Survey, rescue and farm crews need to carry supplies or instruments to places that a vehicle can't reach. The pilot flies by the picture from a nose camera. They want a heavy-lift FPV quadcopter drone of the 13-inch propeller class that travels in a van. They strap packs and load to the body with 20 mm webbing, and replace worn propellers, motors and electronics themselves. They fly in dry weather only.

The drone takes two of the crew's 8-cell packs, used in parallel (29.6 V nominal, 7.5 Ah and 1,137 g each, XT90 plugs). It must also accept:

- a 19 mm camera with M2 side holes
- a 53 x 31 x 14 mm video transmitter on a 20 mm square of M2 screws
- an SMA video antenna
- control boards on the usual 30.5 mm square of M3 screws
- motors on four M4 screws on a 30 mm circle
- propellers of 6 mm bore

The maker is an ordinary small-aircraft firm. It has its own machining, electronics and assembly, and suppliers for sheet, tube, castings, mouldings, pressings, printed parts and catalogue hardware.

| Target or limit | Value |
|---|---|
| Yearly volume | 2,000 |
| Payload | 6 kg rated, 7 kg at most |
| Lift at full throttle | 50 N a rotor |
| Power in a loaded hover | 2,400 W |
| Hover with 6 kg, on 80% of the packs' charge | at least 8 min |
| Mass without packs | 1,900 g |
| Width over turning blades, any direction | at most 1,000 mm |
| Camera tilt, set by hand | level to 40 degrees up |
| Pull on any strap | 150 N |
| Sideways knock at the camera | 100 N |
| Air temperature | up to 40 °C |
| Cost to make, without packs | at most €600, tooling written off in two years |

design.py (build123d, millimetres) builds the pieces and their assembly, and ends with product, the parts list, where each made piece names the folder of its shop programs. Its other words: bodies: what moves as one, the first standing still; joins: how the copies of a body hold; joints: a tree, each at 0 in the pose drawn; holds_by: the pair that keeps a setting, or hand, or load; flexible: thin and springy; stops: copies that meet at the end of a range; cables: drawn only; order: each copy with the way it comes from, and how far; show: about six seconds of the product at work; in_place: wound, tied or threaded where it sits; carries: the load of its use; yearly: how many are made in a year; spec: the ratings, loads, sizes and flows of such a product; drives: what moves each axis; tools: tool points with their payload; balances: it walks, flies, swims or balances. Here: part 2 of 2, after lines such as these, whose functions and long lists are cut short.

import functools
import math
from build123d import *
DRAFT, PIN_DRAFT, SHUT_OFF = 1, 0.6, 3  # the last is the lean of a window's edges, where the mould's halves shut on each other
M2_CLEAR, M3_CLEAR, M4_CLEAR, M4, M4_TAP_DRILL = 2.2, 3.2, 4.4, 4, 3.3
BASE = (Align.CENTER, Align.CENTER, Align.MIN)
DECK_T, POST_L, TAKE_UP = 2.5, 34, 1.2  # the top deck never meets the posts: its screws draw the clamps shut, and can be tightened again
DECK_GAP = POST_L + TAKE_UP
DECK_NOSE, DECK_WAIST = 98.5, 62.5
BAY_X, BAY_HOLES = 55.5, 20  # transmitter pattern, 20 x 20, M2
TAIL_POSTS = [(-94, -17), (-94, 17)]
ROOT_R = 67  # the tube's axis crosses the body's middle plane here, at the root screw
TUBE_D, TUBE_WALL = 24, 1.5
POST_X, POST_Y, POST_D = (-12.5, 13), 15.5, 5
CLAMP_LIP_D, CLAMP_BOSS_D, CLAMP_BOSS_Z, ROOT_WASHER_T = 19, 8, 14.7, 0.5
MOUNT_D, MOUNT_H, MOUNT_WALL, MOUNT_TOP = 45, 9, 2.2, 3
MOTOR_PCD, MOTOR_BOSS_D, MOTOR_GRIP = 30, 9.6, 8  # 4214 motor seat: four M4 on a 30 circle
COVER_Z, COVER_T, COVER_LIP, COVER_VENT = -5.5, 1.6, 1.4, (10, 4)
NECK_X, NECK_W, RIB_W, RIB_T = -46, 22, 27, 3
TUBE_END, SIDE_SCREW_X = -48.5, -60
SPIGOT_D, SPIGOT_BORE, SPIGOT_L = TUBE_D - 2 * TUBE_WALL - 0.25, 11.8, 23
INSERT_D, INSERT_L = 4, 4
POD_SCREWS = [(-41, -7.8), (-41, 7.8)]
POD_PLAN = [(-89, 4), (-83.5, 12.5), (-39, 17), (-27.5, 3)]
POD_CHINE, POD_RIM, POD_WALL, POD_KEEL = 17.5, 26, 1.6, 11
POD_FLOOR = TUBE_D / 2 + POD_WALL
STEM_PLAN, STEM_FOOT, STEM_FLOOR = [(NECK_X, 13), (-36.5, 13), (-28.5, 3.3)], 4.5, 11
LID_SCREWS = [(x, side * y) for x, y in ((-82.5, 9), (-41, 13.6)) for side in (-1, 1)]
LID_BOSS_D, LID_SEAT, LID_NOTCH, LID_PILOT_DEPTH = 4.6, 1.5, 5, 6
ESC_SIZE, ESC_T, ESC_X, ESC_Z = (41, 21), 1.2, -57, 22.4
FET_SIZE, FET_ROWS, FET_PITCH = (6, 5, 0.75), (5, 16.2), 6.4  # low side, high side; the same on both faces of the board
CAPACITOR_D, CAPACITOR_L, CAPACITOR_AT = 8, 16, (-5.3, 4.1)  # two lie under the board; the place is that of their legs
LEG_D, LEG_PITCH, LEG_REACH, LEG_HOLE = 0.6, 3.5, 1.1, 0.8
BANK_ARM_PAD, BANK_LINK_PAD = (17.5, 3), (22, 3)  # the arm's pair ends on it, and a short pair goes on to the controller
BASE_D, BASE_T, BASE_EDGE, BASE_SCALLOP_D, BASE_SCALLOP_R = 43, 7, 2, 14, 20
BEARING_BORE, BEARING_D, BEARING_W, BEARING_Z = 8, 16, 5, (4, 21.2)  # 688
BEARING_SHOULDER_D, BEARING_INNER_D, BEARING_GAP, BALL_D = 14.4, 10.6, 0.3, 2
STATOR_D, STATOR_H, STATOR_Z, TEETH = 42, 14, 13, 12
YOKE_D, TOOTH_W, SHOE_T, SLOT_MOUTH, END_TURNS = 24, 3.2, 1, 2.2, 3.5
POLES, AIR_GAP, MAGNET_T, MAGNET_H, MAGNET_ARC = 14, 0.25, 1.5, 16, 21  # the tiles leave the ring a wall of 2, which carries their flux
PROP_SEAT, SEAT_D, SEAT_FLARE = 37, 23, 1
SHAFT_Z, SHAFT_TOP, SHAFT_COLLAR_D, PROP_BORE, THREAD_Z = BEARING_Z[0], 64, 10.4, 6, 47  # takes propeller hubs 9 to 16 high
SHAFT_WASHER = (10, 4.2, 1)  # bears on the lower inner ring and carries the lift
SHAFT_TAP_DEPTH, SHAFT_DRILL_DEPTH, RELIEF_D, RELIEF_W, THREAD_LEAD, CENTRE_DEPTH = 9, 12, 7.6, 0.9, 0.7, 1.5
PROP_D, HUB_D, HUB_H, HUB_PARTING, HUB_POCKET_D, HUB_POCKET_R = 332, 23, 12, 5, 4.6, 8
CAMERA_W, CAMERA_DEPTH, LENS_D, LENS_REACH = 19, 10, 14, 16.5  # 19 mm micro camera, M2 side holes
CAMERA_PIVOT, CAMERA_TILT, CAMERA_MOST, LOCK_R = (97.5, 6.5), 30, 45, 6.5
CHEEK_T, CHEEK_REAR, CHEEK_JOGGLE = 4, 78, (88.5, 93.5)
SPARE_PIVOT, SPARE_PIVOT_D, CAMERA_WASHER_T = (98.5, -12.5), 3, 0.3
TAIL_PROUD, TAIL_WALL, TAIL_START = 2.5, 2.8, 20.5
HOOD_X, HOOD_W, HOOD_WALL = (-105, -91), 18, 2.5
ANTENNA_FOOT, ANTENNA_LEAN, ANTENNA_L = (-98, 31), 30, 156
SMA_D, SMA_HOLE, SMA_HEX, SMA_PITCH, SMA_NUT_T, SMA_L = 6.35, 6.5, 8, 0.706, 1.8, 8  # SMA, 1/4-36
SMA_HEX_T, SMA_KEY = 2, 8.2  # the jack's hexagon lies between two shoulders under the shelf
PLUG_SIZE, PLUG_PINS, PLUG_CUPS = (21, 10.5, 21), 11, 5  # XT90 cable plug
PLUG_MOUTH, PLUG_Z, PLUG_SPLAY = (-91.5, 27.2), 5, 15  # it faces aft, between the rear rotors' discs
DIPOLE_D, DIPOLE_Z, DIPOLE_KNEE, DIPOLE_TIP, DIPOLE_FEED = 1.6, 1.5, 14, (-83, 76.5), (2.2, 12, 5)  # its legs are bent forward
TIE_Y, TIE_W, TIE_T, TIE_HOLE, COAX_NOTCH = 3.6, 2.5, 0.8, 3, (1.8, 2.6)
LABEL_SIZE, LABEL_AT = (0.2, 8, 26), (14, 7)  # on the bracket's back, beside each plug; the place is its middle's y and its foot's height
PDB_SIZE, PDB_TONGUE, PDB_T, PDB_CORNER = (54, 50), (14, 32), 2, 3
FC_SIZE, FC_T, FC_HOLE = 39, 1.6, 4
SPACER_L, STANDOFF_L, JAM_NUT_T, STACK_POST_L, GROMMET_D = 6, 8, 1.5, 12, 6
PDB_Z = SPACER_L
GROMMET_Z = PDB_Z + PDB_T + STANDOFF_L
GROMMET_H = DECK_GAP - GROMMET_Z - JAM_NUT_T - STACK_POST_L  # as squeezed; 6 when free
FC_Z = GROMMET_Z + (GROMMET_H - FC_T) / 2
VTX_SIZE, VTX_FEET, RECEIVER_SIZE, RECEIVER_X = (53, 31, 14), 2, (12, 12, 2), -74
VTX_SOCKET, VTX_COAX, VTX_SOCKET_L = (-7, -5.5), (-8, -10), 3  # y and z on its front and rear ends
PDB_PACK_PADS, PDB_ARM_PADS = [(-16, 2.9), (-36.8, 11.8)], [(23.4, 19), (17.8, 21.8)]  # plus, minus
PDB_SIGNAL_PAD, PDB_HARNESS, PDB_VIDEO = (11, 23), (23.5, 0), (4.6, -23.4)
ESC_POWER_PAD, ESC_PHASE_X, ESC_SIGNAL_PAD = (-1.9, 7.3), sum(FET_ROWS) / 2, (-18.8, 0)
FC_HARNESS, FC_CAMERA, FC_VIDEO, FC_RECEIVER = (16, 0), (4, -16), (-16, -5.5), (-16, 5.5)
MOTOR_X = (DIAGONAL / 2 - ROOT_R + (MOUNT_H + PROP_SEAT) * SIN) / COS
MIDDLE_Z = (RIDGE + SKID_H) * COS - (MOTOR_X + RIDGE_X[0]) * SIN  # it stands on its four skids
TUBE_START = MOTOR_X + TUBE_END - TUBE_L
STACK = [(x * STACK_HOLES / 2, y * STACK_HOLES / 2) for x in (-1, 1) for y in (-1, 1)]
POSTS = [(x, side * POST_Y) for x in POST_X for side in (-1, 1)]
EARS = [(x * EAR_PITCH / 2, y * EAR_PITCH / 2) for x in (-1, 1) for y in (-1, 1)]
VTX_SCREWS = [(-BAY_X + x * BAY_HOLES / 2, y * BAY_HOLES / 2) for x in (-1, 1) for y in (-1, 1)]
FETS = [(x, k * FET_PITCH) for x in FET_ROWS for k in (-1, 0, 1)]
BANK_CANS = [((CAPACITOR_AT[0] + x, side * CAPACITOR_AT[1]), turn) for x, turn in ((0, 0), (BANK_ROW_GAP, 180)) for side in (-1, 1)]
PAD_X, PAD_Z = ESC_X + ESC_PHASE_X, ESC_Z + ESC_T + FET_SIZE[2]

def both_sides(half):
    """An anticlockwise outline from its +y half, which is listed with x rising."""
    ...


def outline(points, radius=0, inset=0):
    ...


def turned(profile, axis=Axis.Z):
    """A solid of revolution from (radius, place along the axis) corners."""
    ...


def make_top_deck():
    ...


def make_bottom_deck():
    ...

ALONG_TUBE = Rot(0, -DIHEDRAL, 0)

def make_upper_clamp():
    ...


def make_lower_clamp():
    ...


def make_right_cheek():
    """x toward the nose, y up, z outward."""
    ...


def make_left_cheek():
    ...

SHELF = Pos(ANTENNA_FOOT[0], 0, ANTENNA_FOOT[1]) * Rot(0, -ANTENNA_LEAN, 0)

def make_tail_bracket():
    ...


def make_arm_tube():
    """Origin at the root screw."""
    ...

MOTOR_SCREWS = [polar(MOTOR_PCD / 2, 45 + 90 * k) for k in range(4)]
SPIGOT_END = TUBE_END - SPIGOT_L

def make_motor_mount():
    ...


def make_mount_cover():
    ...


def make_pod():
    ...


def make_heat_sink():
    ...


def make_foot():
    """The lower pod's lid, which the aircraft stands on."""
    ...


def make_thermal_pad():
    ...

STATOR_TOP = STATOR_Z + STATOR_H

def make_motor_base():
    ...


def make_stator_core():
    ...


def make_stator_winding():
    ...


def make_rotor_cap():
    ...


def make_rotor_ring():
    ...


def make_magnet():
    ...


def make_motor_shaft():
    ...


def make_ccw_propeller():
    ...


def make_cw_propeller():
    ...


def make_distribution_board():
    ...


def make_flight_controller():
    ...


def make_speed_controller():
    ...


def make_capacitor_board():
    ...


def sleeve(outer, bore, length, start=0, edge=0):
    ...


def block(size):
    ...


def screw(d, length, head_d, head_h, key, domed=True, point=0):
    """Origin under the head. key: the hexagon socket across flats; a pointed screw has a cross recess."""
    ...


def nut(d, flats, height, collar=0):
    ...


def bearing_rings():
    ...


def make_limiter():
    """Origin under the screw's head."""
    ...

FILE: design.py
def make_capacitor():
    """Origin on the board's underside, between its legs, which are bent up into the board."""
    axis = POD_FLOOR + CAPACITOR_D / 2 - ESC_Z
    with BuildPart() as capacitor:
        with BuildSketch(Plane.YZ.offset(-LEG_REACH)):
            with Locations((0, axis)):
                Circle(CAPACITOR_D / 2)
        extrude(amount=-CAPACITOR_L)
        for y in (-LEG_PITCH / 2, LEG_PITCH / 2):
            with BuildLine() as leg:
                FilletPolyline((-LEG_REACH, y, axis), (0, y, axis), (0, y, ESC_T + 0.5), radius=LEG_D)
            with BuildSketch(Plane.YZ.offset(-LEG_REACH)):
                with Locations((y, axis)):
                    Circle(LEG_D / 2)
            sweep(path=leg.line)
    return capacitor.part


def make_grommet():
    low, high = (GROMMET_H - FC_T) / 2, (GROMMET_H + FC_T) / 2
    with BuildPart() as grommet:
        add(turned([(1.5, 0), (GROMMET_D / 2, 0), (GROMMET_D / 2, low), (FC_HOLE / 2, low), (FC_HOLE / 2, high), (GROMMET_D / 2, high), (GROMMET_D / 2, GROMMET_H), (1.5, GROMMET_H)]))
    return grommet.part


def make_camera():
    """Origin at its pivot; it looks along x."""
    with BuildPart() as camera:
        Box(CAMERA_DEPTH, CAMERA_W, CAMERA_W)
        fillet(camera.edges().filter_by(Axis.Y), 1.5)
        add(turned([(0, 0), (LENS_D / 2 - 1, 0), (LENS_D / 2 - 1, LENS_REACH - 5), (LENS_D / 2, LENS_REACH - 4.5), (LENS_D / 2, LENS_REACH - 0.5),
                    (LENS_D / 2 - 0.5, LENS_REACH), (LENS_D / 2 - 2, LENS_REACH), (LENS_D / 2 - 2, LENS_REACH - 1.5), (0, LENS_REACH - 1.5)], Axis.X))
        with Locations([(0, side * CAMERA_W / 2, z) for side in (-1, 1) for z in (0, -LOCK_R)]):
            Cylinder(2 / 2, 2 * 4.5, rotation=(90, 0, 0), mode=Mode.SUBTRACT)
    return camera.part


def make_lens():
    radius = LENS_D / 2 - 2
    with BuildPart() as lens:
        add(turned([(0, LENS_REACH - 1.5), (radius, LENS_REACH - 1.5), *((radius * math.cos(a), LENS_REACH - 0.8 + 1.2 * math.sin(a)) for a in (0, 0.5, 1)), (0, LENS_REACH + 0.4)], Axis.X))
    return lens.part


def make_video_transmitter():
    """Origin under the top deck; it hangs with its fins down."""
    length, width, height = VTX_SIZE
    with BuildPart() as unit:
        with Locations((0, 0, -VTX_FEET - height / 2)):
            Box(length, width, height)
        with Locations((4, 0, -VTX_FEET - height)):
            with GridLocations(0, 4, 1, 7):
                Box(length - 8, 2.4, 12, mode=Mode.SUBTRACT)
        with GridLocations(BAY_HOLES, BAY_HOLES, 2, 2):
            Cylinder(2.2, VTX_FEET, align=(Align.CENTER, Align.CENTER, Align.MAX))
            Hole(2 / 2, 6.5)
        with Locations((length / 2, *VTX_SOCKET)):  # JST-GH, six ways
            Box(VTX_SOCKET_L, 10.8, 4.3, align=(Align.MIN, Align.CENTER, Align.CENTER))
        with Locations((-length / 2 - VTX_SOCKET_L / 2, *VTX_COAX)):  # MMCX
            Cylinder(3.5 / 2, VTX_SOCKET_L, rotation=(0, 90, 0))
    return unit.part


def make_sma_jack():
    """Origin on the shelf's upper face."""
    with BuildPart() as jack:
        add(turned([(0, -12), (1.6, -12), (1.6, -7), (2.7, -7), (2.7, -HOOD_WALL), (SMA_D / 2, -HOOD_WALL), (SMA_D / 2, SMA_L), (0, SMA_L)]))
        with BuildSketch(Plane.XY.offset(-HOOD_WALL)):
            RegularPolygon(SMA_HEX / 2, 6, major_radius=False)
        extrude(amount=-SMA_HEX_T)
    return jack.part


SMA_PLUG = (3, 13.5)


def make_antenna_plug():
    with BuildPart() as plug:
        with BuildSketch(Plane.XY.offset(SMA_PLUG[0])):
            RegularPolygon(SMA_HEX / 2, 6, major_radius=False)
        extrude(amount=SMA_PLUG[1] - SMA_PLUG[0])
        Cylinder(SMA_D / 2, SMA_L, align=BASE, mode=Mode.SUBTRACT)
    return plug.part


def make_video_antenna():
    head = ANTENNA_L - 13.5
    with BuildPart() as antenna:
        add(turned([(0, SMA_PLUG[1]), (3, SMA_PLUG[1]), (2.6, 27), (1.8, 32), (1.8, head - 5), (3, head - 2), (6.8, head), (6.8, ANTENNA_L), (0, ANTENNA_L)]))
        fillet(antenna.edges().filter_by(GeomType.CIRCLE).filter_by(lambda e: e.radius > 6), 1.5)
    return antenna.part


def make_pack_plug():
    """Origin at the foot of its mouth, which faces +x."""
    length, width, height = PLUG_SIZE
    with BuildPart() as plug:
        Box(length, width, height, align=(Align.MAX, Align.CENTER, Align.MIN))
        with Locations((0, 0, height / 2)):
            Box(2 * 11, width - 2, height - 2, mode=Mode.SUBTRACT)
        with Locations([(-(length + PLUG_CUPS + 1) / 2, 0, (height + way * PLUG_PINS) / 2) for way in (-1, 1)]):
            Cylinder(4.5 / 2, length + PLUG_CUPS - 1, rotation=(0, 90, 0))
    return plug.part


def make_dipole():
    """In the deck's frame: its feed lies on the hood's back, behind the decks, and its legs stand free of them."""
    x = HOOD_X[0] - DIPOLE_FEED[0] / 2
    with BuildPart() as dipole:
        with BuildLine() as legs:
            FilletPolyline(*((*at, DIPOLE_Z) for at in both_sides([DIPOLE_TIP, (x, DIPOLE_KNEE)])), radius=10)
        with BuildSketch(Plane(legs.line @ 0, z_dir=legs.line % 0)):
            Circle(DIPOLE_D / 2)
        sweep(path=legs.line)
        with Locations((x, 0, 0)):
            Box(*DIPOLE_FEED, align=BASE)
    return dipole.part


def make_cable_tie():
    """Origin at the foot of the hood's back: the loop passes a hole in that wall, the dipole's feed and the wall's foot."""
    back, front, top = -DIPOLE_FEED[0], HOOD_WALL + 0.1, DIPOLE_FEED[2]
    inside = [(back, 0), (front, 0), (front, top), (back, top)]
    loop = outline(inside, TIE_T, -TIE_T) - outline(inside)
    with BuildPart() as tie:
        extrude(loop.moved(Plane.XZ.location), TIE_W / 2, both=True)
        with Locations((front + TIE_T, 0, top / 2)):
            Box(3, 4.5, 4.5, align=(Align.MIN, Align.CENTER, Align.CENTER))
    return tie.part


# ---------------------------------------------------------------- places

BODY = Pos(0, 0, MIDDLE_Z) * Rot(0, 0, 225)
FLOOR, CEILING = BODY * Pos(0, 0, -DECK_GAP / 2), BODY * Pos(0, 0, DECK_GAP / 2)
ROOTS = [Rot(0, 0, 90 * k) * Pos(ROOT_R, 0, MIDDLE_Z) for k in range(4)]
ARMS = [root * ALONG_TUBE for root in ROOTS]
TIPS = [arm * Pos(MOTOR_X, 0, 0) for arm in ARMS]
MOTORS = [tip * Pos(0, 0, MOUNT_H) for tip in TIPS]
FLIP = Rot(180, 0, 0)
PODS = [tip * turn for tip in TIPS for turn in (Rot(0, 0, 0), FLIP)]
ESCS = [tip * Pos(ESC_X, 0, ESC_Z) for tip in TIPS]
BANKS = [pod * Pos(ESC_X, 0, ESC_Z) for pod in PODS[1::2]]
PDB, FC = FLOOR * Pos(0, 0, PDB_Z), FLOOR * Pos(0, 0, FC_Z)
CAMERA = BODY * Pos(CAMERA_PIVOT[0], 0, CAMERA_PIVOT[1]) * Rot(0, -CAMERA_TILT, 0)
PLUGS = [FLOOR * Pos(PLUG_MOUTH[0], side * PLUG_MOUTH[1], PLUG_Z) * Rot(0, 0, 180 - side * PLUG_SPLAY) for side in (1, -1)]
POST_FEET = [root * Pos(*at, -DECK_GAP / 2) for root in ROOTS for at in POSTS] + [FLOOR * Pos(*at) for at in TAIL_POSTS]
SIDES = (Rot(-90, 0, 0), Rot(90, 0, 0))
CAMERA_SEATS = [CAMERA * Pos(0, 0, z) * side * Pos(0, 0, CAMERA_W / 2 + CHEEK_T) for side in SIDES for z in (0, -LOCK_R)]

if __name__ == "__main__":
    upper_clamp, lower_clamp, arm_tube, motor_mount, mount_cover = make_upper_clamp(), make_lower_clamp(), make_arm_tube(), make_motor_mount(), make_mount_cover()
    pod, heat_sink, foot, thermal_pad, speed_controller = make_pod(), make_heat_sink(), make_foot(), make_thermal_pad(), make_speed_controller()
    motor_base, stator_core, stator_winding, magnet = make_motor_base(), make_stator_core(), make_stator_winding(), make_magnet()
    rotor_cap, rotor_ring, motor_shaft, limiter = make_rotor_cap(), make_rotor_ring(), make_motor_shaft(), make_limiter()
    cw_propeller, ccw_propeller, pack_plug, grommet, cable_tie = make_cw_propeller(), make_ccw_propeller(), make_pack_plug(), make_grommet(), make_cable_tie()
    deck_post, stack_spacer, root_washer = sleeve(POST_D, 3, POST_L), sleeve(POST_D, M3_CLEAR, SPACER_L), sleeve(7, M3_CLEAR, ROOT_WASHER_T)
    stack_standoff, stack_nut, stack_post = nut(3, POST_D, STANDOFF_L), nut(3, 5.5, JAM_NUT_T), nut(3, POST_D, STACK_POST_L)
    inner_ring, outer_ring = bearing_rings()
    deck_screw, clamp_screw, side_screw, stack_screw, root_screw = (screw(3, length, 5.7, 1.65, 2) for length in (8, 10, 6, 30, 35))
    motor_screw, shaft_screw = screw(4, 14, 7, 4, 3, domed=False), screw(4, 8, 7.6, 2.2, 2.5)
    camera_screw, transmitter_screw = (screw(2, length, 3.8, 2, 1.5, domed=False) for length in (8, 6))
    lid_screw, pod_screw = screw(2.2, 6.5, 4.2, 1.8, 2, point=1.7), screw(2.9, 9.5, 5.5, 2.4, 2.8, point=2.3)
    root_nut, propeller_nut, insert = nut(3, 5.5, 2.4, 1.6), nut(6, 10, 5.2, 1.8), sleeve(INSERT_D, 3, INSERT_L, -INSERT_L)
    propeller_washer, shaft_washer = sleeve(12, 6.4, 1.6), sleeve(*SHAFT_WASHER)
    wave_washer = sleeve(BEARING_INNER_D, BEARING_BORE + 0.1, STATOR_TOP - BEARING_Z[1] - BEARING_W)
    transistor, capacitor, capacitor_board, camera_washer = block(FET_SIZE), make_capacitor(), make_capacitor_board(), sleeve(5, M2_CLEAR, CAMERA_WASHER_T)
    plug_label = block(LABEL_SIZE)
    assembly = Compound(children=[
        FLOOR * Pos(0, 0, -DECK_T) * make_bottom_deck(),  # Bottom deck-1
        CEILING * make_top_deck(),  # Top deck-1
        *[at * deck_post for at in POST_FEET],  # Deck post
        *[at * Pos(0, 0, -DECK_T) * FLIP * deck_screw for at in POST_FEET],  # Deck screw
        *[at * Pos(0, 0, DECK_GAP + DECK_T) * clamp_screw for at in POST_FEET],  # Clamp screw
        *[CEILING * Pos(*at, DECK_T) * deck_screw for at in STACK],  # Deck screw
        *[root * upper_clamp for root in ROOTS],  # Upper clamp
        *[root * lower_clamp for root in ROOTS],  # Lower clamp
        *[root * turn * Pos(0, 0, CLAMP_BOSS_Z) * root_washer for root in ROOTS for turn in (Rot(0, 0, 0), FLIP)],  # Root washer
        *[root * Pos(0, 0, CLAMP_BOSS_Z + ROOT_WASHER_T) * root_screw for root in ROOTS],  # Root screw
        *[root * FLIP * Pos(0, 0, CLAMP_BOSS_Z + ROOT_WASHER_T) * root_nut for root in ROOTS],  # Root nut
        *[arm * arm_tube for arm in ARMS],  # Arm tube
        *[tip * motor_mount for tip in TIPS],  # Motor mount
        *[tip * Pos(SIDE_SCREW_X, 0, 0) * side * Pos(0, 0, SPIGOT_D / 2 - 0.25) * insert for tip in TIPS for side in SIDES],  # Insert
        *[tip * Pos(SIDE_SCREW_X, 0, 0) * side * Pos(0, 0, TUBE_D / 2) * side_screw for tip in TIPS for side in SIDES],  # Side screw
        *[tip * mount_cover for tip in TIPS],  # Mount cover
        *[tip * Pos(*at, COVER_Z - LID_SEAT) * FLIP * lid_screw for tip in TIPS for at in EARS],  # Cover screw
        *[at * pod for at in PODS],  # Pod
        *[place * Pos(*at, STEM_FLOOR) * pod_screw for place in PODS for at in POD_SCREWS],  # Pod screw
        *[at * heat_sink for at in PODS[::2]],  # Heat sink
        *[at * foot for at in PODS[1::2]],  # Foot
        *[place * Pos(*at, POD_RIM + LID_SEAT) * lid_screw for place in PODS for at in LID_SCREWS],  # Lid screw
        *[at * speed_controller for at in ESCS],  # Speed controller
        *[esc * Pos(*at, z) * transistor for esc in ESCS for z in (ESC_T, -FET_SIZE[2]) for at in FETS],  # Transistor
        *[tip * Pos(PAD_X, 0, PAD_Z) * thermal_pad for tip in TIPS],  # Thermal pad
        *[esc * Pos(*at) * capacitor for esc in ESCS for at in both_sides([CAPACITOR_AT])],  # Capacitor
        *[at * capacitor_board for at in BANKS],  # Capacitor board
        *[bank * Pos(*at) * Rot(0, 0, turn) * capacitor for bank in BANKS for at, turn in BANK_CANS],  # Capacitor
        *[motor * motor_base for motor in MOTORS],  # Motor base
        *[motor * Pos(*at, -MOTOR_GRIP) * limiter for motor in MOTORS for at in MOTOR_SCREWS],  # Limiter
        *[motor * Pos(*at, -MOTOR_GRIP) * FLIP * motor_screw for motor in MOTORS for at in MOTOR_SCREWS],  # Motor screw
        *[motor * stator_core for motor in MOTORS],  # Stator core
        *[motor * stator_winding for motor in MOTORS],  # Stator winding
        *[motor * Pos(0, 0, z) * outer_ring for motor in MOTORS for z in BEARING_Z],  # Bearing outer ring
        *[motor * Pos(0, 0, z) * inner_ring for motor in MOTORS for z in BEARING_Z],  # Bearing inner ring
        *[motor * motor_shaft for motor in MOTORS],  # Motor shaft
        *[motor * rotor_cap for motor in MOTORS],  # Rotor cap
        *[motor * rotor_ring for motor in MOTORS],  # Rotor ring
        *[motor * Rot(0, 0, 360 / POLES * k) * magnet for motor in MOTORS for k in range(POLES)],  # Magnet
        *[motor * Pos(0, 0, BEARING_Z[1] + BEARING_W) * wave_washer for motor in MOTORS],  # Wave washer
        *[motor * Pos(0, 0, SHAFT_Z - SHAFT_WASHER[2]) * shaft_washer for motor in MOTORS],  # Shaft washer
        *[motor * Pos(0, 0, SHAFT_Z - SHAFT_WASHER[2]) * FLIP * shaft_screw for motor in MOTORS],  # Shaft screw
        *[motor * Pos(0, 0, PROP_SEAT) * cw_propeller for motor in MOTORS[::2]],  # Clockwise propeller
        *[motor * Pos(0, 0, PROP_SEAT) * ccw_propeller for motor in MOTORS[1::2]],  # Anticlockwise propeller
        *[motor * Pos(0, 0, PROP_SEAT + HUB_H) * propeller_washer for motor in MOTORS],  # Propeller washer
        *[motor * Pos(0, 0, PROP_SEAT + HUB_H + 1.6) * propeller_nut for motor in MOTORS],  # Propeller nut
        PDB * make_distribution_board(),  # Distribution board-1
        FC * make_flight_controller(),  # Flight controller-1
        *[FLOOR * Pos(*at, -DECK_T) * FLIP * stack_screw for at in STACK],  # Stack screw
        *[FLOOR * Pos(*at) * stack_spacer for at in STACK],  # Stack spacer
        *[PDB * Pos(*at, PDB_T) * stack_standoff for at in STACK],  # Stack standoff
        *[FLOOR * Pos(*at, GROMMET_Z) * grommet for at in STACK],  # Grommet
        *[FLOOR * Pos(*at, GROMMET_Z + GROMMET_H) * stack_nut for at in STACK],  # Stack nut
        *[CEILING * Pos(*at, -STACK_POST_L) * stack_post for at in STACK],  # Stack post
        BODY * Rot(90, 0, 0) * make_right_cheek(),  # Right cheek-1
        BODY * Rot(90, 0, 0) * make_left_cheek(),  # Left cheek-1
        CAMERA * make_camera(),  # Camera-1
        CAMERA * make_lens(),  # Camera lens-1
        *[at * camera_washer for at in CAMERA_SEATS],  # Camera washer
        *[at * Pos(0, 0, CAMERA_WASHER_T) * camera_screw for at in CAMERA_SEATS],  # Camera screw
        FLOOR * make_tail_bracket(),  # Tail bracket-1
        *[at * pack_plug for at in PLUGS],  # Pack plug
        *[FLOOR * Pos(-DECK_NOSE - TAIL_PROUD, side * LABEL_AT[0], 0) * Rot(0, PIN_DRAFT, 0) * Pos(-LABEL_SIZE[0] / 2, 0, LABEL_AT[1]) * plug_label for side in (1, -1)],  # Plug label
        FLOOR * SHELF * make_sma_jack(),  # Antenna jack-1
        FLOOR * SHELF * nut(SMA_D, SMA_HEX, SMA_NUT_T),  # Antenna nut-1
        FLOOR * SHELF * make_antenna_plug(),  # Antenna plug-1
        FLOOR * SHELF * make_video_antenna(),  # Video antenna-1
        CEILING * Pos(-BAY_X, 0, 0) * make_video_transmitter(),  # Video transmitter-1
        *[CEILING * Pos(*at, DECK_T) * transmitter_screw for at in VTX_SCREWS],  # Transmitter screw
        FLOOR * Pos(RECEIVER_X, 0, 0) * block(RECEIVER_SIZE),  # Receiver-1
        FLOOR * make_dipole(),  # Receiver antenna-1
        *[FLOOR * Pos(HOOD_X[0], side * TIE_Y, 0) * cable_tie for side in (-1, 1)],  # Cable tie
    ])

# ---------------------------------------------------------------- product

def world(place, *point):
    return [round(v, 3) for v in (place * Pos(*point)).position]


def way(place, *direction):
    return [round(v, 5) for v in ((place * Pos(*direction)).position - place.position).normalized()]


def of(name, group, count=1):
    """The copies of a piece that belong to one arm, or to one pod."""
    return [f"{name}-{group * count + k + 1}" for k in range(count)]


def every(name, count, first=1):
    return [f"{name}-{first + k}" for k in range(count)]


def put(copies, place=None, direction=(0, 0, 1), travel=20):
    return {"put": copies, "from": way(place, *direction), "travel": travel} if place else {"put": copies}


def made(name, material, finish, **more):
    return {name: {"folder": name.lower().replace(" ", "_"), "material": material, "finish": finish, **more}}


def thread(male, d, pitch, start, end):
    return {"male": male, "d": d, "pitch": pitch, "from": list(start), "to": list(end)}


def propeller(k):
    return [f"{('Clockwise', 'Anticlockwise')[k % 2]} propeller-{k // 2 + 1}"]


def bank_cans(k):
    """The capacitors in one arm's lower pod; they are numbered on from those of the controllers."""
    return every("Capacitor", len(BANK_CANS), 2 * len(ESCS) + k * len(BANK_CANS) + 1)


def lead(d, colour, *stations):
    """A cable through (place, point, direction) stations; those on the camera move with it."""
    return {"d": d, "finish": f"{colour} rubber", "through": [["camera" if place is CAMERA else "frame", world(place, *at), way(place, *to)] for place, at, to in stations]}


def cores(d, colours, *stations):
    """Leads that run side by side, each a little further along its stations' y."""
    shifts = [(k - (len(colours) - 1) / 2) * d for k in range(len(colours))]
    return [lead(d, colour, *((place, (x, y + shift, z), to) for place, (x, y, z), to in stations)) for colour, shift in zip(colours, shifts)]


UP, DOWN, OUT, IN = (0, 0, 1), (0, 0, -1), (1, 0, 0), (-1, 0, 0)
CARBON_STOCK = "carbon-fibre epoxy laminate, 3K twill, standard modulus"  # the plate and tube to order: the frame needs its stiffness
CARBON = "phenolic laminate"
NYLON, BLACK = "PA6-GF30", "#26262a plastic"
STATOR = "wound stator 4214, 12 teeth, 440 rpm/V, 33.6 V 49.55 A 1570 W"
FPV_CAMERA, LOLLIPOP = "FPV camera 19 mm, 1500 TVL, 2.1 mm lens, 5 V 0.6 W", "video antenna 5.8 GHz with SMA plug"
ROTORS = ["rear left rotor", "rear right rotor", "front right rotor", "front left rotor"]


def arm_steps(k):
    motor, tip, root, one = MOTORS[k], TIPS[k], ROOTS[k], lambda name: of(name, k)
    bearings = [[f"Bearing {ring} ring-{2 * k + n}" for ring in ("outer", "inner")] for n in (1, 2)]
    return [
        # The cured bell is balanced in two planes to G6.3, with epoxy putty inside the ring's skirt and the cap's rim
        {"group": f"bell {k + 1}", "steps": [
            put(one("Rotor cap")), put(one("Motor shaft"), motor, DOWN, 40), put(one("Rotor ring"), motor, DOWN, 35),
            put(of("Magnet", k, POLES), motor, DOWN, 30), put(one("Wave washer"), motor, DOWN, 30)]},
        {"group": f"motor {k + 1}", "steps": [
            put(one("Motor base")), put(bearings[0], motor, DOWN, 12), put(bearings[1], motor, UP, 10),
            put(one("Stator core") + one("Stator winding"), motor, UP, 25), put([f"@bell {k + 1}"], motor, UP, 35),
            put(one("Shaft washer"), motor, DOWN, 8), put(one("Shaft screw"), motor, DOWN, 14)]},
        # The arm's pair and the link are soldered to the capacitor board at the bench, and the signal lead to the controller; each is drawn through
        # as its board goes in. The link and the motor's leads come up through their holes, and are soldered, and freed again, from above with the lid off.
        {"group": f"capacitors {k + 1}", "steps": [put(one("Capacitor board")), *(put([can], BANKS[k], DOWN, 8) for can in bank_cans(k))]},
        {"group": f"controller {k + 1}", "steps": [
            put(one("Speed controller")), put(of("Transistor", 2 * k, len(FETS)), tip, UP, 5), put(of("Transistor", 2 * k + 1, len(FETS)), tip, DOWN, 5),
            *(put([can], tip, DOWN, 8) for can in of("Capacitor", k, 2))]},
        {"group": f"lid {k + 1}", "steps": [put(one("Heat sink")), put(one("Thermal pad"), tip, DOWN, 5)]},
        {"group": f"arm {k + 1}", "steps": [
            put(one("Motor mount")), *(put([insert], tip, (0, side, 0), 8) for insert, side in zip(of("Insert", k, 2), (1, -1))),
            put(of("Limiter", k, 4), tip, DOWN, 20), put([f"@motor {k + 1}"], tip, UP, 10), put(of("Motor screw", k, 4), tip, DOWN, 28),
            put(one("Mount cover"), tip, DOWN, 8), put(of("Cover screw", k, 4), tip, DOWN, 12),
            put(one("Arm tube"), tip, IN, 30), *(put([screw], tip, (0, side, 0), 10) for screw, side in zip(of("Side screw", k, 2), (1, -1))),
            *(step for n in (2 * k, 2 * k + 1) for step in (put(of("Pod", n), PODS[n], UP, 70), put(of("Pod screw", n, 2), PODS[n], UP, 30))),
            put([f"@capacitors {k + 1}"], tip, DOWN, 15),
            put([f"@controller {k + 1}"], tip, UP, 15), put([f"@lid {k + 1}"], tip, UP, 12), put(of("Lid screw", 2 * k, 4), tip, UP, 12),
            put(one("Foot"), tip, DOWN, 10), put(of("Lid screw", 2 * k + 1, 4), tip, DOWN, 12),
            put(one("Lower clamp"), root, DOWN, 20), put(one("Upper clamp"), root, UP, 20), put(of("Root washer", 2 * k), root, UP, 8),
            put(one("Root screw"), root, UP, 40), put(of("Root washer", 2 * k + 1), root, DOWN, 8), put(one("Root nut"), root, DOWN, 10)]}]


def arm_joins(k):
    one = lambda name: f"{name}-{k + 1}"
    return [
        *([insert, one("Motor mount"), "press"] for insert in of("Insert", k, 2)),  # knurled and set with heat
        [one("Motor mount"), one("Arm tube"), "glue"],  # epoxy fills the spigot's play, so that it can't rock on the side screws
        *([limiter, one("Motor mount"), "press"] for limiter in of("Limiter", k, 4)),
        *([part, one("Speed controller"), "solder"] for part in of("Transistor", k, 2 * len(FETS)) + of("Capacitor", k, 2)),
        [one("Thermal pad"), one("Heat sink"), "glue"],  # it clings by its own tack, and the lid squeezes it on the transistors
        *([can, f"Pod-{2 * k + 1}", "glue"] for can in of("Capacitor", k, 2)),  # bedded in heat-conducting silicone, up to the board
        *([can, one("Capacitor board"), "solder"] for can in bank_cans(k)),
        *([can, f"Pod-{2 * k + 2}", "glue"] for can in bank_cans(k)),  # bedded likewise, which keeps their board on its ledges
        [one("Stator core"), one("Motor base"), "glue"], *([ring, one("Motor base"), "press"] for ring in of("Bearing outer ring", k, 2)),
        # Removable thread lock, which the deck, stack, side and transmitter screws have too
        [one("Shaft screw"), one("Motor shaft"), "glue"], *([screw, one("Motor base"), "glue"] for screw in of("Motor screw", k, 4)),
        [one("Motor shaft"), one("Rotor cap"), "press"], [one("Rotor cap"), one("Rotor ring"), "press"],
        *([magnet, one("Rotor ring"), "glue"] for magnet in of("Magnet", k, POLES))]

def arm_leads(k):
    """From the top of the distribution board's corner through the tube and down to the capacitor board; the link rises from there through
    the mount's neck, its two leads close together, and turns back under the controller."""
    arm, tip, esc, bank = ARMS[k], TIPS[k], ESCS[k], BANKS[k]
    fore, left = ((-1, 1), (-1, -1), (1, -1), (1, 1))[k]
    hand, leads = -fore * left, []  # the side of the arm on which the plus pad lies; the pair is twisted in the tube
    for side, colour, pad in ((1, "red", PDB_ARM_PADS[0]), (-1, "black", PDB_ARM_PADS[1])):
        leads.append(lead(3.5, colour, (PDB, (fore * pad[0], left * pad[1], PDB_T + 1.75), (fore, left, 0.2)),
                          (arm, (TUBE_START, hand * side * 4, -3), (1, hand * side * 0.1, 0.1)), (arm, (0, hand * side * 4.5, -3), OUT), (arm, (MOTOR_X / 3, 0, side * 3.5 - 3.5), OUT),
                          (tip, (SPIGOT_END, side * 1.8, -0.5), OUT), (tip, (NECK_X - 5, side * 1.8, -0.5), OUT), (tip, (ESC_X + BANK_ARM_PAD[0], side * 1.9, -12), DOWN),
                          (bank, (BANK_ARM_PAD[0], -side * BANK_ARM_PAD[1], 0), UP)))
        leads.append(lead(3.5, colour, (bank, (BANK_LINK_PAD[0], -side * BANK_LINK_PAD[1], 0), DOWN),
                          *((tip, (ESC_X + BANK_LINK_PAD[0], side * 1.8, z), UP) for z in (-12, 4)), (tip, (NECK_X - 2, side * 3.2, 17.2), (-1, side * 0.25, 0.1)),
                          (esc, (ESC_POWER_PAD[0], side * ESC_POWER_PAD[1], -1.75), (-1, side * 0.3, 0.6))))
    leads.append(lead(1.6, "white", (PDB, (fore * PDB_SIGNAL_PAD[0], left * PDB_SIGNAL_PAD[1], PDB_T + 0.8), (fore * 0.3, left, 0.3)),
                      (arm, (TUBE_START - 2, -hand * 4.5, 3.5), OUT), (arm, (0, -hand * 4.5, 3.5), OUT), (arm, (MOTOR_X / 2, 0, 3), OUT), (tip, (NECK_X - 1, 0, 3), OUT),
                      (tip, (NECK_X + 6, 0, 9), UP), (tip, (NECK_X - 1, 0, 15.5), (-1, 0, 0.1)), (esc, (CAPACITOR_AT[0] - 4, 0, -1.8), IN), (esc, (*ESC_SIGNAL_PAD, -0.8), (-1, 0, 0.3))))
    for n in (-1, 0, 1):
        leads.append(lead(2.6, "black", (esc, (ESC_PHASE_X, n * FET_PITCH, -1.3), (1, 0, -0.5)), (esc, (FET_ROWS[1] + 2, n * 5, -3), (1, -n * 0.3, -0.2)),
                          (tip, (POD_PLAN[3][0] - 2, n * 2.9, 15.8), (1, 0, -0.4)),
                          (MOTORS[k], (-BASE_D / 2, n * 2.9, 4), OUT), (MOTORS[k], (-YOKE_D / 2 - 2.5, n * 2.9, STATOR_Z - END_TURNS - 0.8), (0.5, 0, 1))))
    return leads


def body_leads():
    """The packs' minus leads end at the corners of the board's tongue, and the plus leads lie in a bare lane between them.
    The transmitter's leads have loops, so that it is plugged in with the top deck held 50 above its place."""
    leads = []
    for plug, side in zip(PLUGS, (1, -1)):
        cup = lambda pole: (plug, (-PLUG_SIZE[0] - PLUG_CUPS, 0, (PLUG_SIZE[2] + pole * PLUG_PINS) / 2), IN)
        plus, minus = ((x, side * y, PDB_T + 2.5) for x, y in PDB_PACK_PADS)
        leads += [lead(5, "red", cup(-1), (PDB, (minus[0], side * 3.6, plus[2]), (1, -side * 0.15, 0)), (PDB, plus, OUT)),
                  lead(5, "black", cup(1), (FLOOR, (-52, side * 17.5, 17), (1, -side * 0.25, -0.5)), (PDB, minus, (1, -side * 0.4, -0.2)))]
    nose, back = -BAY_X + VTX_SIZE[0] / 2 + VTX_SOCKET_L, -BAY_X - VTX_SIZE[0] / 2 - VTX_SOCKET_L
    over_stack = lambda y: ((FLOOR, (8, y, 27.5), OUT), (FLOOR, (11, y, 30.6), UP), (FLOOR, (8, y, 33.7), IN), (CEILING, (nose, y, VTX_SOCKET[1]), IN))
    return leads + [
        lead(1.2, "white", (PDB, (*PDB_HARNESS, PDB_T + 1.5), OUT), (PDB, (33, 0, 9), UP), (FC, (FC_HARNESS[0] + 8, 0, FC_T + 1.5), IN), (FC, (*FC_HARNESS, FC_T + 1.5), IN)),
        *(lead(1, colour, (PDB, (PDB_VIDEO[0] + 1.6 * k, PDB_VIDEO[1], PDB_T + 0.5), (-0.5, -1, 0.4)), (FLOOR, (k - 8, -28, 20), (-0.3, 0, 1)),
               (FLOOR, (0.6 * k - 7, -17, 27.5), (0.2, 1, 0)), *over_stack(VTX_SOCKET[0] - 2 - 0.6 * k)) for colour, k in (("red", 1), ("black", -1))),
        *cores(1, ("black", "yellow", "white"), (FC, (*FC_VIDEO, FC_T + 1.5), IN), (FLOOR, (-22.5, FC_VIDEO[1], 24.3), UP), (FLOOR, (-19, FC_VIDEO[1], 27.5), OUT), *over_stack(FC_VIDEO[1])),
        *cores(1, ("red", "black", "yellow", "white"), (FC, (*FC_RECEIVER, FC_T + 1.5), IN), (FLOOR, (-32, 1.5, 16.5), (-1, -0.2, -0.2)), (FLOOR, (-49, 0, 10), (-1, 0, -0.8)), (FLOOR, (RECEIVER_X + RECEIVER_SIZE[0] / 2, 0, 1), IN)),
        lead(1.6, "black", (FC, (*FC_CAMERA, FC_T + 1.5), (0, -1, 0)), (FLOOR, (14, -26, 24), OUT), (FLOOR, (45, -8, 18), (1, -0.1, 0)), (FLOOR, (76, 0, 14), OUT), (CAMERA, (-CAMERA_DEPTH / 2, 0, -3), OUT)),
        lead(1.8, "black", (FLOOR * SHELF, (0, 0, -12), DOWN), (FLOOR, (-82, 2, 14.5), (1, 0.2, 0)), (FLOOR, (-54, 4, 15), OUT), (FLOOR, (-48, -2, 15), (0, -1, 0)),
             (FLOOR, (-54, VTX_COAX[0], 15), IN), (FLOOR, (back + 7, VTX_COAX[0], 14), IN), (CEILING, (back + 1, VTX_COAX[0], VTX_COAX[1] - 1.75), UP)),
        lead(1.1, "grey", (FLOOR, (RECEIVER_X - 4, 0, RECEIVER_SIZE[2]), (-1, 0, 0.3)), (FLOOR, (HOOD_X[1], 0, 2), IN), (FLOOR, (HOOD_X[0], 0, DIPOLE_Z), IN))]


product = {
    "name": "Heavy-lift 13-inch FPV quadcopter",
    "yearly": 2000,
    "pieces": {
        **made("Bottom deck", CARBON, "#414146 plastic"), **made("Top deck", CARBON, "#414146 plastic"),
        **made("Arm tube", CARBON, "#3a3a3e plastic"), **made("Mount cover", NYLON, BLACK),
        **made("Upper clamp", NYLON, BLACK), **made("Lower clamp", NYLON, BLACK), **made("Motor mount", NYLON, BLACK),
        **made("Pod", NYLON, BLACK), **made("Foot", NYLON, BLACK), **made("Tail bracket", NYLON, BLACK),
        **made("Right cheek", NYLON, BLACK), **made("Left cheek", NYLON, BLACK),
        **made("Clockwise propeller", NYLON, "#3c3c40 plastic"), **made("Anticlockwise propeller", NYLON, "#3c3c40 plastic"),
        **made("Heat sink", "aluminium A380", "#2c2c30 paint"), **made("Thermal pad", "silicone", "grey rubber"),  # gap pad, 6 W/m K, insulating
        **made("Motor base", "aluminium 6061-T6", "#222225 anodised", threads=[thread(False, 4, 0.7, (*at, 0), (*at, BASE_T)) for at in MOTOR_SCREWS]),
        **made("Rotor cap", "aluminium 7075-T6", "#46464b anodised"),
        **made("Rotor ring", "mild steel S235", "#46464b paint"),
        **made("Motor shaft", "alloy steel 42CrMo4", "steel", threads=[thread(True, PROP_BORE, 1, (0, 0, SHAFT_TOP), (0, 0, THREAD_Z)), thread(False, 4, 0.7, (0, 0, SHAFT_Z), (0, 0, SHAFT_Z + SHAFT_TAP_DEPTH))]),
        **made("Distribution board", "FR4", "black plastic"), **made("Flight controller", "FR4", "black plastic"), **made("Speed controller", "FR4", "black plastic"),
        **made("Capacitor board", "FR4", "black plastic"),
        "Deck post": {"bought": "round standoff M3 x 34, 5 across", "material": "aluminium", "finish": "black paint", "grams": 1.3, "threads": [thread(False, 3, 0.5, (0, 0, 0), (0, 0, POST_L))]},
        **{name: {"bought": f"hexagon standoff M3 x {length}, 5 across flats", "material": "aluminium", "finish": "black paint", "grams": grams, "threads": [thread(False, 3, 0.5, (0, 0, 0), (0, 0, length))]}
           for name, length, grams in (("Stack standoff", STANDOFF_L, 0.3), ("Stack post", STACK_POST_L, 0.5))},
        "Stack spacer": {"bought": "spacer 5 x 3.2 x 6", "material": "aluminium", "finish": "black paint", "grams": 0.2}, "Stack nut": {"bought": "ISO4035 M3"},
        "Limiter": {"bought": "headed compression limiter M4, knurled, 6 x 4.4 x 8, head 9 x 1", "material": "aluminium", "finish": "aluminium", "grams": 0.4},
        "Grommet": {"bought": "silicone damping grommet M3 x 6, for a 4 mm hole", "material": "silicone", "finish": "blue rubber", "grams": 0.1},
        "Deck screw": {"bought": "ISO7380 M3x8"}, "Clamp screw": {"bought": "ISO7380 M3x10"}, "Side screw": {"bought": "ISO7380 M3x6"}, "Stack screw": {"bought": "ISO7380 M3x30"},
        "Root screw": {"bought": "ISO7380 M3x35"}, "Root washer": {"bought": "ISO7089 M3", "finish": "blackened steel"}, "Root nut": {"bought": "ISO10511 M3"}, "Insert": {"bought": "INSERT M3x4"},
        "Cover screw": {"bought": "TAPPING 2.2x6.5"}, "Pod screw": {"bought": "TAPPING 2.9x9.5"}, "Lid screw": {"bought": "TAPPING 2.2x6.5", "finish": "blackened steel"},
        "Motor screw": {"bought": "ISO4762 M4x14"}, "Shaft screw": {"bought": "ISO7380 M4x8"},
        "Camera screw": {"bought": "socket cap screw M2 x 8 with a nylon thread lock patch", "material": "steel", "finish": "blackened steel", "grams": 0.3, "threads": [thread(True, 2, 0.4, (0, 0, 0), (0, 0, -8))]},
        "Camera washer": {"bought": "ISO7089 M2"}, "Transmitter screw": {"bought": "ISO4762 M2x6"},
        "Propeller washer": {"bought": "ISO7089 M6"}, "Propeller nut": {"bought": "ISO7040 M6"},
        "Shaft washer": {"bought": "hard washer M4, 10 x 4.2 x 1", "material": "steel", "finish": "zinc steel", "grams": 0.5},
        "Wave washer": {"bought": "wave washer for bearing preload, 8.1 x 10.6, free height 1.5, 20 N at 0.8", "material": "spring steel", "finish": "blackened steel", "grams": 0.1},
        "Bearing outer ring": {"bought": "BEARING 688"}, "Bearing inner ring": {"bought": "BEARING 688"},
        "Stator core": {"bought": STATOR, "material": "electrical steel", "finish": "dark green paint", "grams": 62},
        "Stator winding": {"bought": STATOR, "material": "copper", "finish": "copper", "grams": 58},
        "Magnet": {"bought": "neodymium arc magnet 48SH, 16 x 8 x 1.5", "material": "neodymium", "finish": "nickel", "grams": 1.4},
        "Transistor": {"bought": "MOSFET TPW1R306PL, 60 V 1.3 milliohm, 5 x 6, cooled through its metal top", "material": "epoxy", "finish": "black plastic", "grams": 0.1},
        "Capacitor": {"bought": "polymer capacitor 220 uF 50 V, 15 milliohm, 4.5 A ripple at 105 C, 8 x 16", "material": "aluminium", "finish": "aluminium", "grams": 1.2},
        "Camera": {"bought": FPV_CAMERA, "material": "ABS", "finish": "black plastic", "grams": 5,
                   "threads": [thread(False, 2, 0.4, (0, side * CAMERA_W / 2, z), (0, side * (CAMERA_W / 2 - 4.5), z)) for side in (-1, 1) for z in (0, -LOCK_R)]},
        "Camera lens": {"bought": FPV_CAMERA, "material": "glass", "finish": "#9a8468 plastic", "grams": 1},
        "Video transmitter": {"bought": "video transmitter 5.8 GHz 3 W with heat sink, 7 to 28 V, 53 x 31 x 14", "material": "aluminium", "finish": "dark grey paint", "grams": 19,
                              "threads": [thread(False, 2, 0.4, (x + BAY_X, y, 0), (x + BAY_X, y, -6.5)) for x, y in VTX_SCREWS]},
        "Antenna jack": {"bought": "SMA bulkhead jack on an MMCX lead", "material": "brass", "finish": "brass", "grams": 3, "threads": [thread(True, SMA_D, SMA_PITCH, (0, 0, SMA_L), (0, 0, -HOOD_WALL))]},
        "Antenna nut": {"bought": "SMA nut 1/4-36", "material": "brass", "finish": "brass", "grams": 0.4, "threads": [thread(False, SMA_D, SMA_PITCH, (0, 0, 0), (0, 0, SMA_NUT_T))]},
        "Antenna plug": {"bought": LOLLIPOP, "material": "brass", "finish": "brass", "grams": 3, "threads": [thread(False, SMA_D, SMA_PITCH, (0, 0, SMA_PLUG[0]), (0, 0, SMA_L))]},
        "Video antenna": {"bought": LOLLIPOP, "material": "PC", "finish": "black plastic", "grams": 8},
        "Pack plug": {"bought": "XT90 cable plug, male, 90 A, 120 A peak", "material": "PA6", "finish": "black plastic", "grams": 8},
        "Plug label": {"bought": "self-adhesive label 8 x 26, printed: 2 packs, equal voltage", "material": "PC", "finish": "#e6c020 plastic", "grams": 0.1},
        "Receiver": {"bought": "radio receiver 915 MHz, 5 V 0.5 W, 12 x 12 x 2", "material": "FR4", "finish": "black plastic", "grams": 0.6},
        "Receiver antenna": {"bought": "T antenna 915 MHz", "material": "TPE", "finish": "black rubber", "grams": 2},
        "Cable tie": {"bought": "cable tie 2.5 x 100", "material": "PA6", "finish": "black plastic", "grams": 0.2, "flexible": True}},
    "bodies": {
        "frame": ["Bottom deck-1"],
        **{rotor: [*(f"{name}-{k + 1}" for name in ("Motor shaft", "Rotor cap", "Rotor ring", "Wave washer", "Shaft washer", "Shaft screw", "Propeller washer", "Propeller nut")),
                   *propeller(k), *of("Magnet", k, POLES), *of("Bearing inner ring", k, 2)] for k, rotor in enumerate(ROTORS)},
        "camera": ["Camera-1", "Camera lens-1", *every("Camera screw", 4), *every("Camera washer", 4)]},
    "joins": [*(join for k in range(4) for join in arm_joins(k)), *([tie, part, "tie"] for tie in every("Cable tie", 2) for part in ("Tail bracket-1", "Receiver antenna-1")),
              *([plug, "Tail bracket-1", "glue"] for plug in every("Pack plug", 2)),  # epoxy on both flanks takes the pull, the pocket's lips the push
              *([label, "Tail bracket-1", "glue"] for label in every("Plug label", 2)),  # by its own adhesive
              ["Receiver-1", "Bottom deck-1", "glue"],  # double-sided tape
              ["Camera lens-1", "Camera-1", "glue"]],  # screwed into its barrel and locked by the camera's maker
    "joints": [
        *({"name": rotor, "type": "hinge", "on": "frame", "moves": rotor, "at": world(motor, 0, 0, PROP_SEAT), "axis": way(motor, *UP)} for rotor, motor in zip(ROTORS, MOTORS)),
        {"name": "camera tilt", "type": "hinge", "on": "frame", "moves": "camera", "at": world(CAMERA, 0, 0, 0), "axis": way(CAMERA, 0, -1, 0),
         "range": [-CAMERA_TILT, CAMERA_MOST - CAMERA_TILT], "holds_by": ["Camera washer-2", "Left cheek-1"]}],
    "stops": [{"joint": "camera tilt", "at": at, "between": ["Camera screw-2", "Left cheek-1"]} for at in (-CAMERA_TILT, CAMERA_MOST - CAMERA_TILT)],
    # 440 rpm/V gives 0.0217 N m/A: 1.08 N m at 49.55 A, 0.65 at 30 A; 13,000 rpm unloaded at 29.6 V.
    "drives": [{"joint": rotor, "by": [f"Stator core-{k + 1}", f"Rotor ring-{k + 1}"], "rated": 0.65, "peak": 1.08, "speed": 78000, "brake": False} for k, rotor in enumerate(ROTORS)],
    "tools": [{"on": "Bottom deck-1", "at": world(FLOOR, 0, 0, -DECK_T), "payload_kg": 6}],
    "balances": True,
    # Pack rail: two 8-cell packs in parallel, 29.6 V (33.6 V full), 198 A peak; two XT90 plugs and 10 AWG pairs to the distribution board.
    #   The packs are not supplied. As is usual on such aircraft, the motors' rail has no fuse and the inputs no diodes: both packs are always
    #   fitted, at the same charge. The flight controller watches the rail's voltage and current,
    #   and limits how long full current flows, to a time still to be found by testing.
    #   Each motor: a 14 AWG pair through its arm to four capacitors in the lower pod, and a 14 AWG link from there to its controller, which has two more
    #   and switches at 24 kHz; a three-core signal lead; three 16 AWG phase leads.
    #   Controller: 80 A, two transistors to a switch. Its shunt holds the motor to 49.55 A, which the propeller asks at about 9,500 rpm;
    #   it then loses 11 W, through 4.3 K/W of package, pad and lid in the propeller's wash.
    # 12 V 3 A, distribution board: video transmitter, by a two-core lead.  5 V 3 A, distribution board: spare pads for a load release.
    # Flight controller: pack rail behind a 2 A fuse, four throttle signals, telemetry and current by an eight-core harness; its own 5 V 3 A, 9 V 2 A and 3.3 V.
    #   Camera (5 V, video), receiver (5 V, serial) and transmitter (video, control) each have a keyed plug on it, of three, four and five ways.
    # There is no switch, brake or encoder: disarming or the lost-link failsafe stops the motors, and pulling the plugs isolates them.
    "cables": [*(cable for k in range(4) for cable in arm_leads(k)), *body_leads()],
    "order": [
        *(step for k in range(4) for step in arm_steps(k)),
        {"group": "flight controller", "steps": [put(["Flight controller-1"]), put(every("Grommet", 4), BODY, UP, 8)]},
        {"group": "nose", "steps": [
            put(["Camera-1", "Camera lens-1"]),
            *(put(copies, BODY, (0, side, 0), 12) for cheek, side, first in (("Left", 1, 1), ("Right", -1, 3))
              for copies in ([f"{cheek} cheek-1"], every("Camera washer", 2, first), every("Camera screw", 2, first)))]},
        {"group": "tail", "steps": [
            put(["Tail bracket-1"]), put(["Antenna jack-1"], FLOOR * SHELF, DOWN, 45), put(["Antenna nut-1"], FLOOR * SHELF, UP, 12),
            *(put([plug], place, OUT, 35) for plug, place in zip(every("Pack plug", 2), PLUGS)),
            put(every("Plug label", 2), BODY, IN, 10),
            put(["Receiver antenna-1"], BODY, IN, 30), {"put": every("Cable tie", 2), "in_place": "tied"}]},
        {"group": "top", "steps": [put(["Top deck-1"]), put(["Video transmitter-1"], BODY, DOWN, 10), put(every("Transmitter screw", 4), BODY, UP, 10)]},
        put(["Bottom deck-1"]), put(every("Deck post", len(POST_FEET)), BODY, UP, 5), put(every("Deck screw", len(POST_FEET)), BODY, DOWN, 12),
        put(["Receiver-1"], BODY, UP, 40),
        put(every("Stack screw", 4), BODY, DOWN, 35), put(every("Stack spacer", 4), BODY, UP, 40), put(["Distribution board-1"], BODY, UP, 35),
        put(every("Stack standoff", 4), BODY, UP, 30), *(put([f"@arm {k + 1}"], BODY, UP, 42) for k in range(4)), put(["@tail"], BODY, UP, 42),
        # The arms' and plugs' leads are soldered from above before the flight controller covers them. The nuts are set on a gauge, and the posts lock them.
        put(["@flight controller"], BODY, UP, 25), put(every("Stack nut", 4), BODY, UP, 15), put(every("Stack post", 4), BODY, UP, 15), put(["@nose"], BODY, UP, 42),
        put(["@top"], BODY, UP, 50), put(every("Clamp screw", len(POST_FEET)), BODY, UP, 14), put(every("Deck screw", 4, len(POST_FEET) + 1), BODY, UP, 12),
        put(["Antenna plug-1", "Video antenna-1"], FLOOR * SHELF, UP, 12),
        *(put(copies, MOTORS[k], UP, 30) for k in range(4) for copies in (propeller(k), of("Propeller washer", k), of("Propeller nut", k)))],
    "show": [
        {"move": {"camera tilt": -CAMERA_TILT}, "seconds": 0.8}, {"move": {"camera tilt": 0}, "seconds": 0.8},
        {"move": {rotor: 360 * (1 if k % 2 else -1) for k, rotor in enumerate(ROTORS)}, "seconds": 1.4},
        {"move": {rotor: 2520 * (1 if k % 2 else -1) for k, rotor in enumerate(ROTORS)}, "seconds": 3, "steady": True}],
    "carries": [{"on": ["Bottom deck-1"], "newtons": 69}],  # the greatest payload, 7 kg
    "spec": {"grams": 1900, "volts": 29.6, "watts": 2400,  # without packs; power in a loaded hover
             "loads": [{"on": "Motor base-1", "newtons": 50, "way": way(MOTORS[0], *UP), "at": world(MOTORS[0], 0, 0, BASE_T)}]},  # full throttle; the arms are alike
}
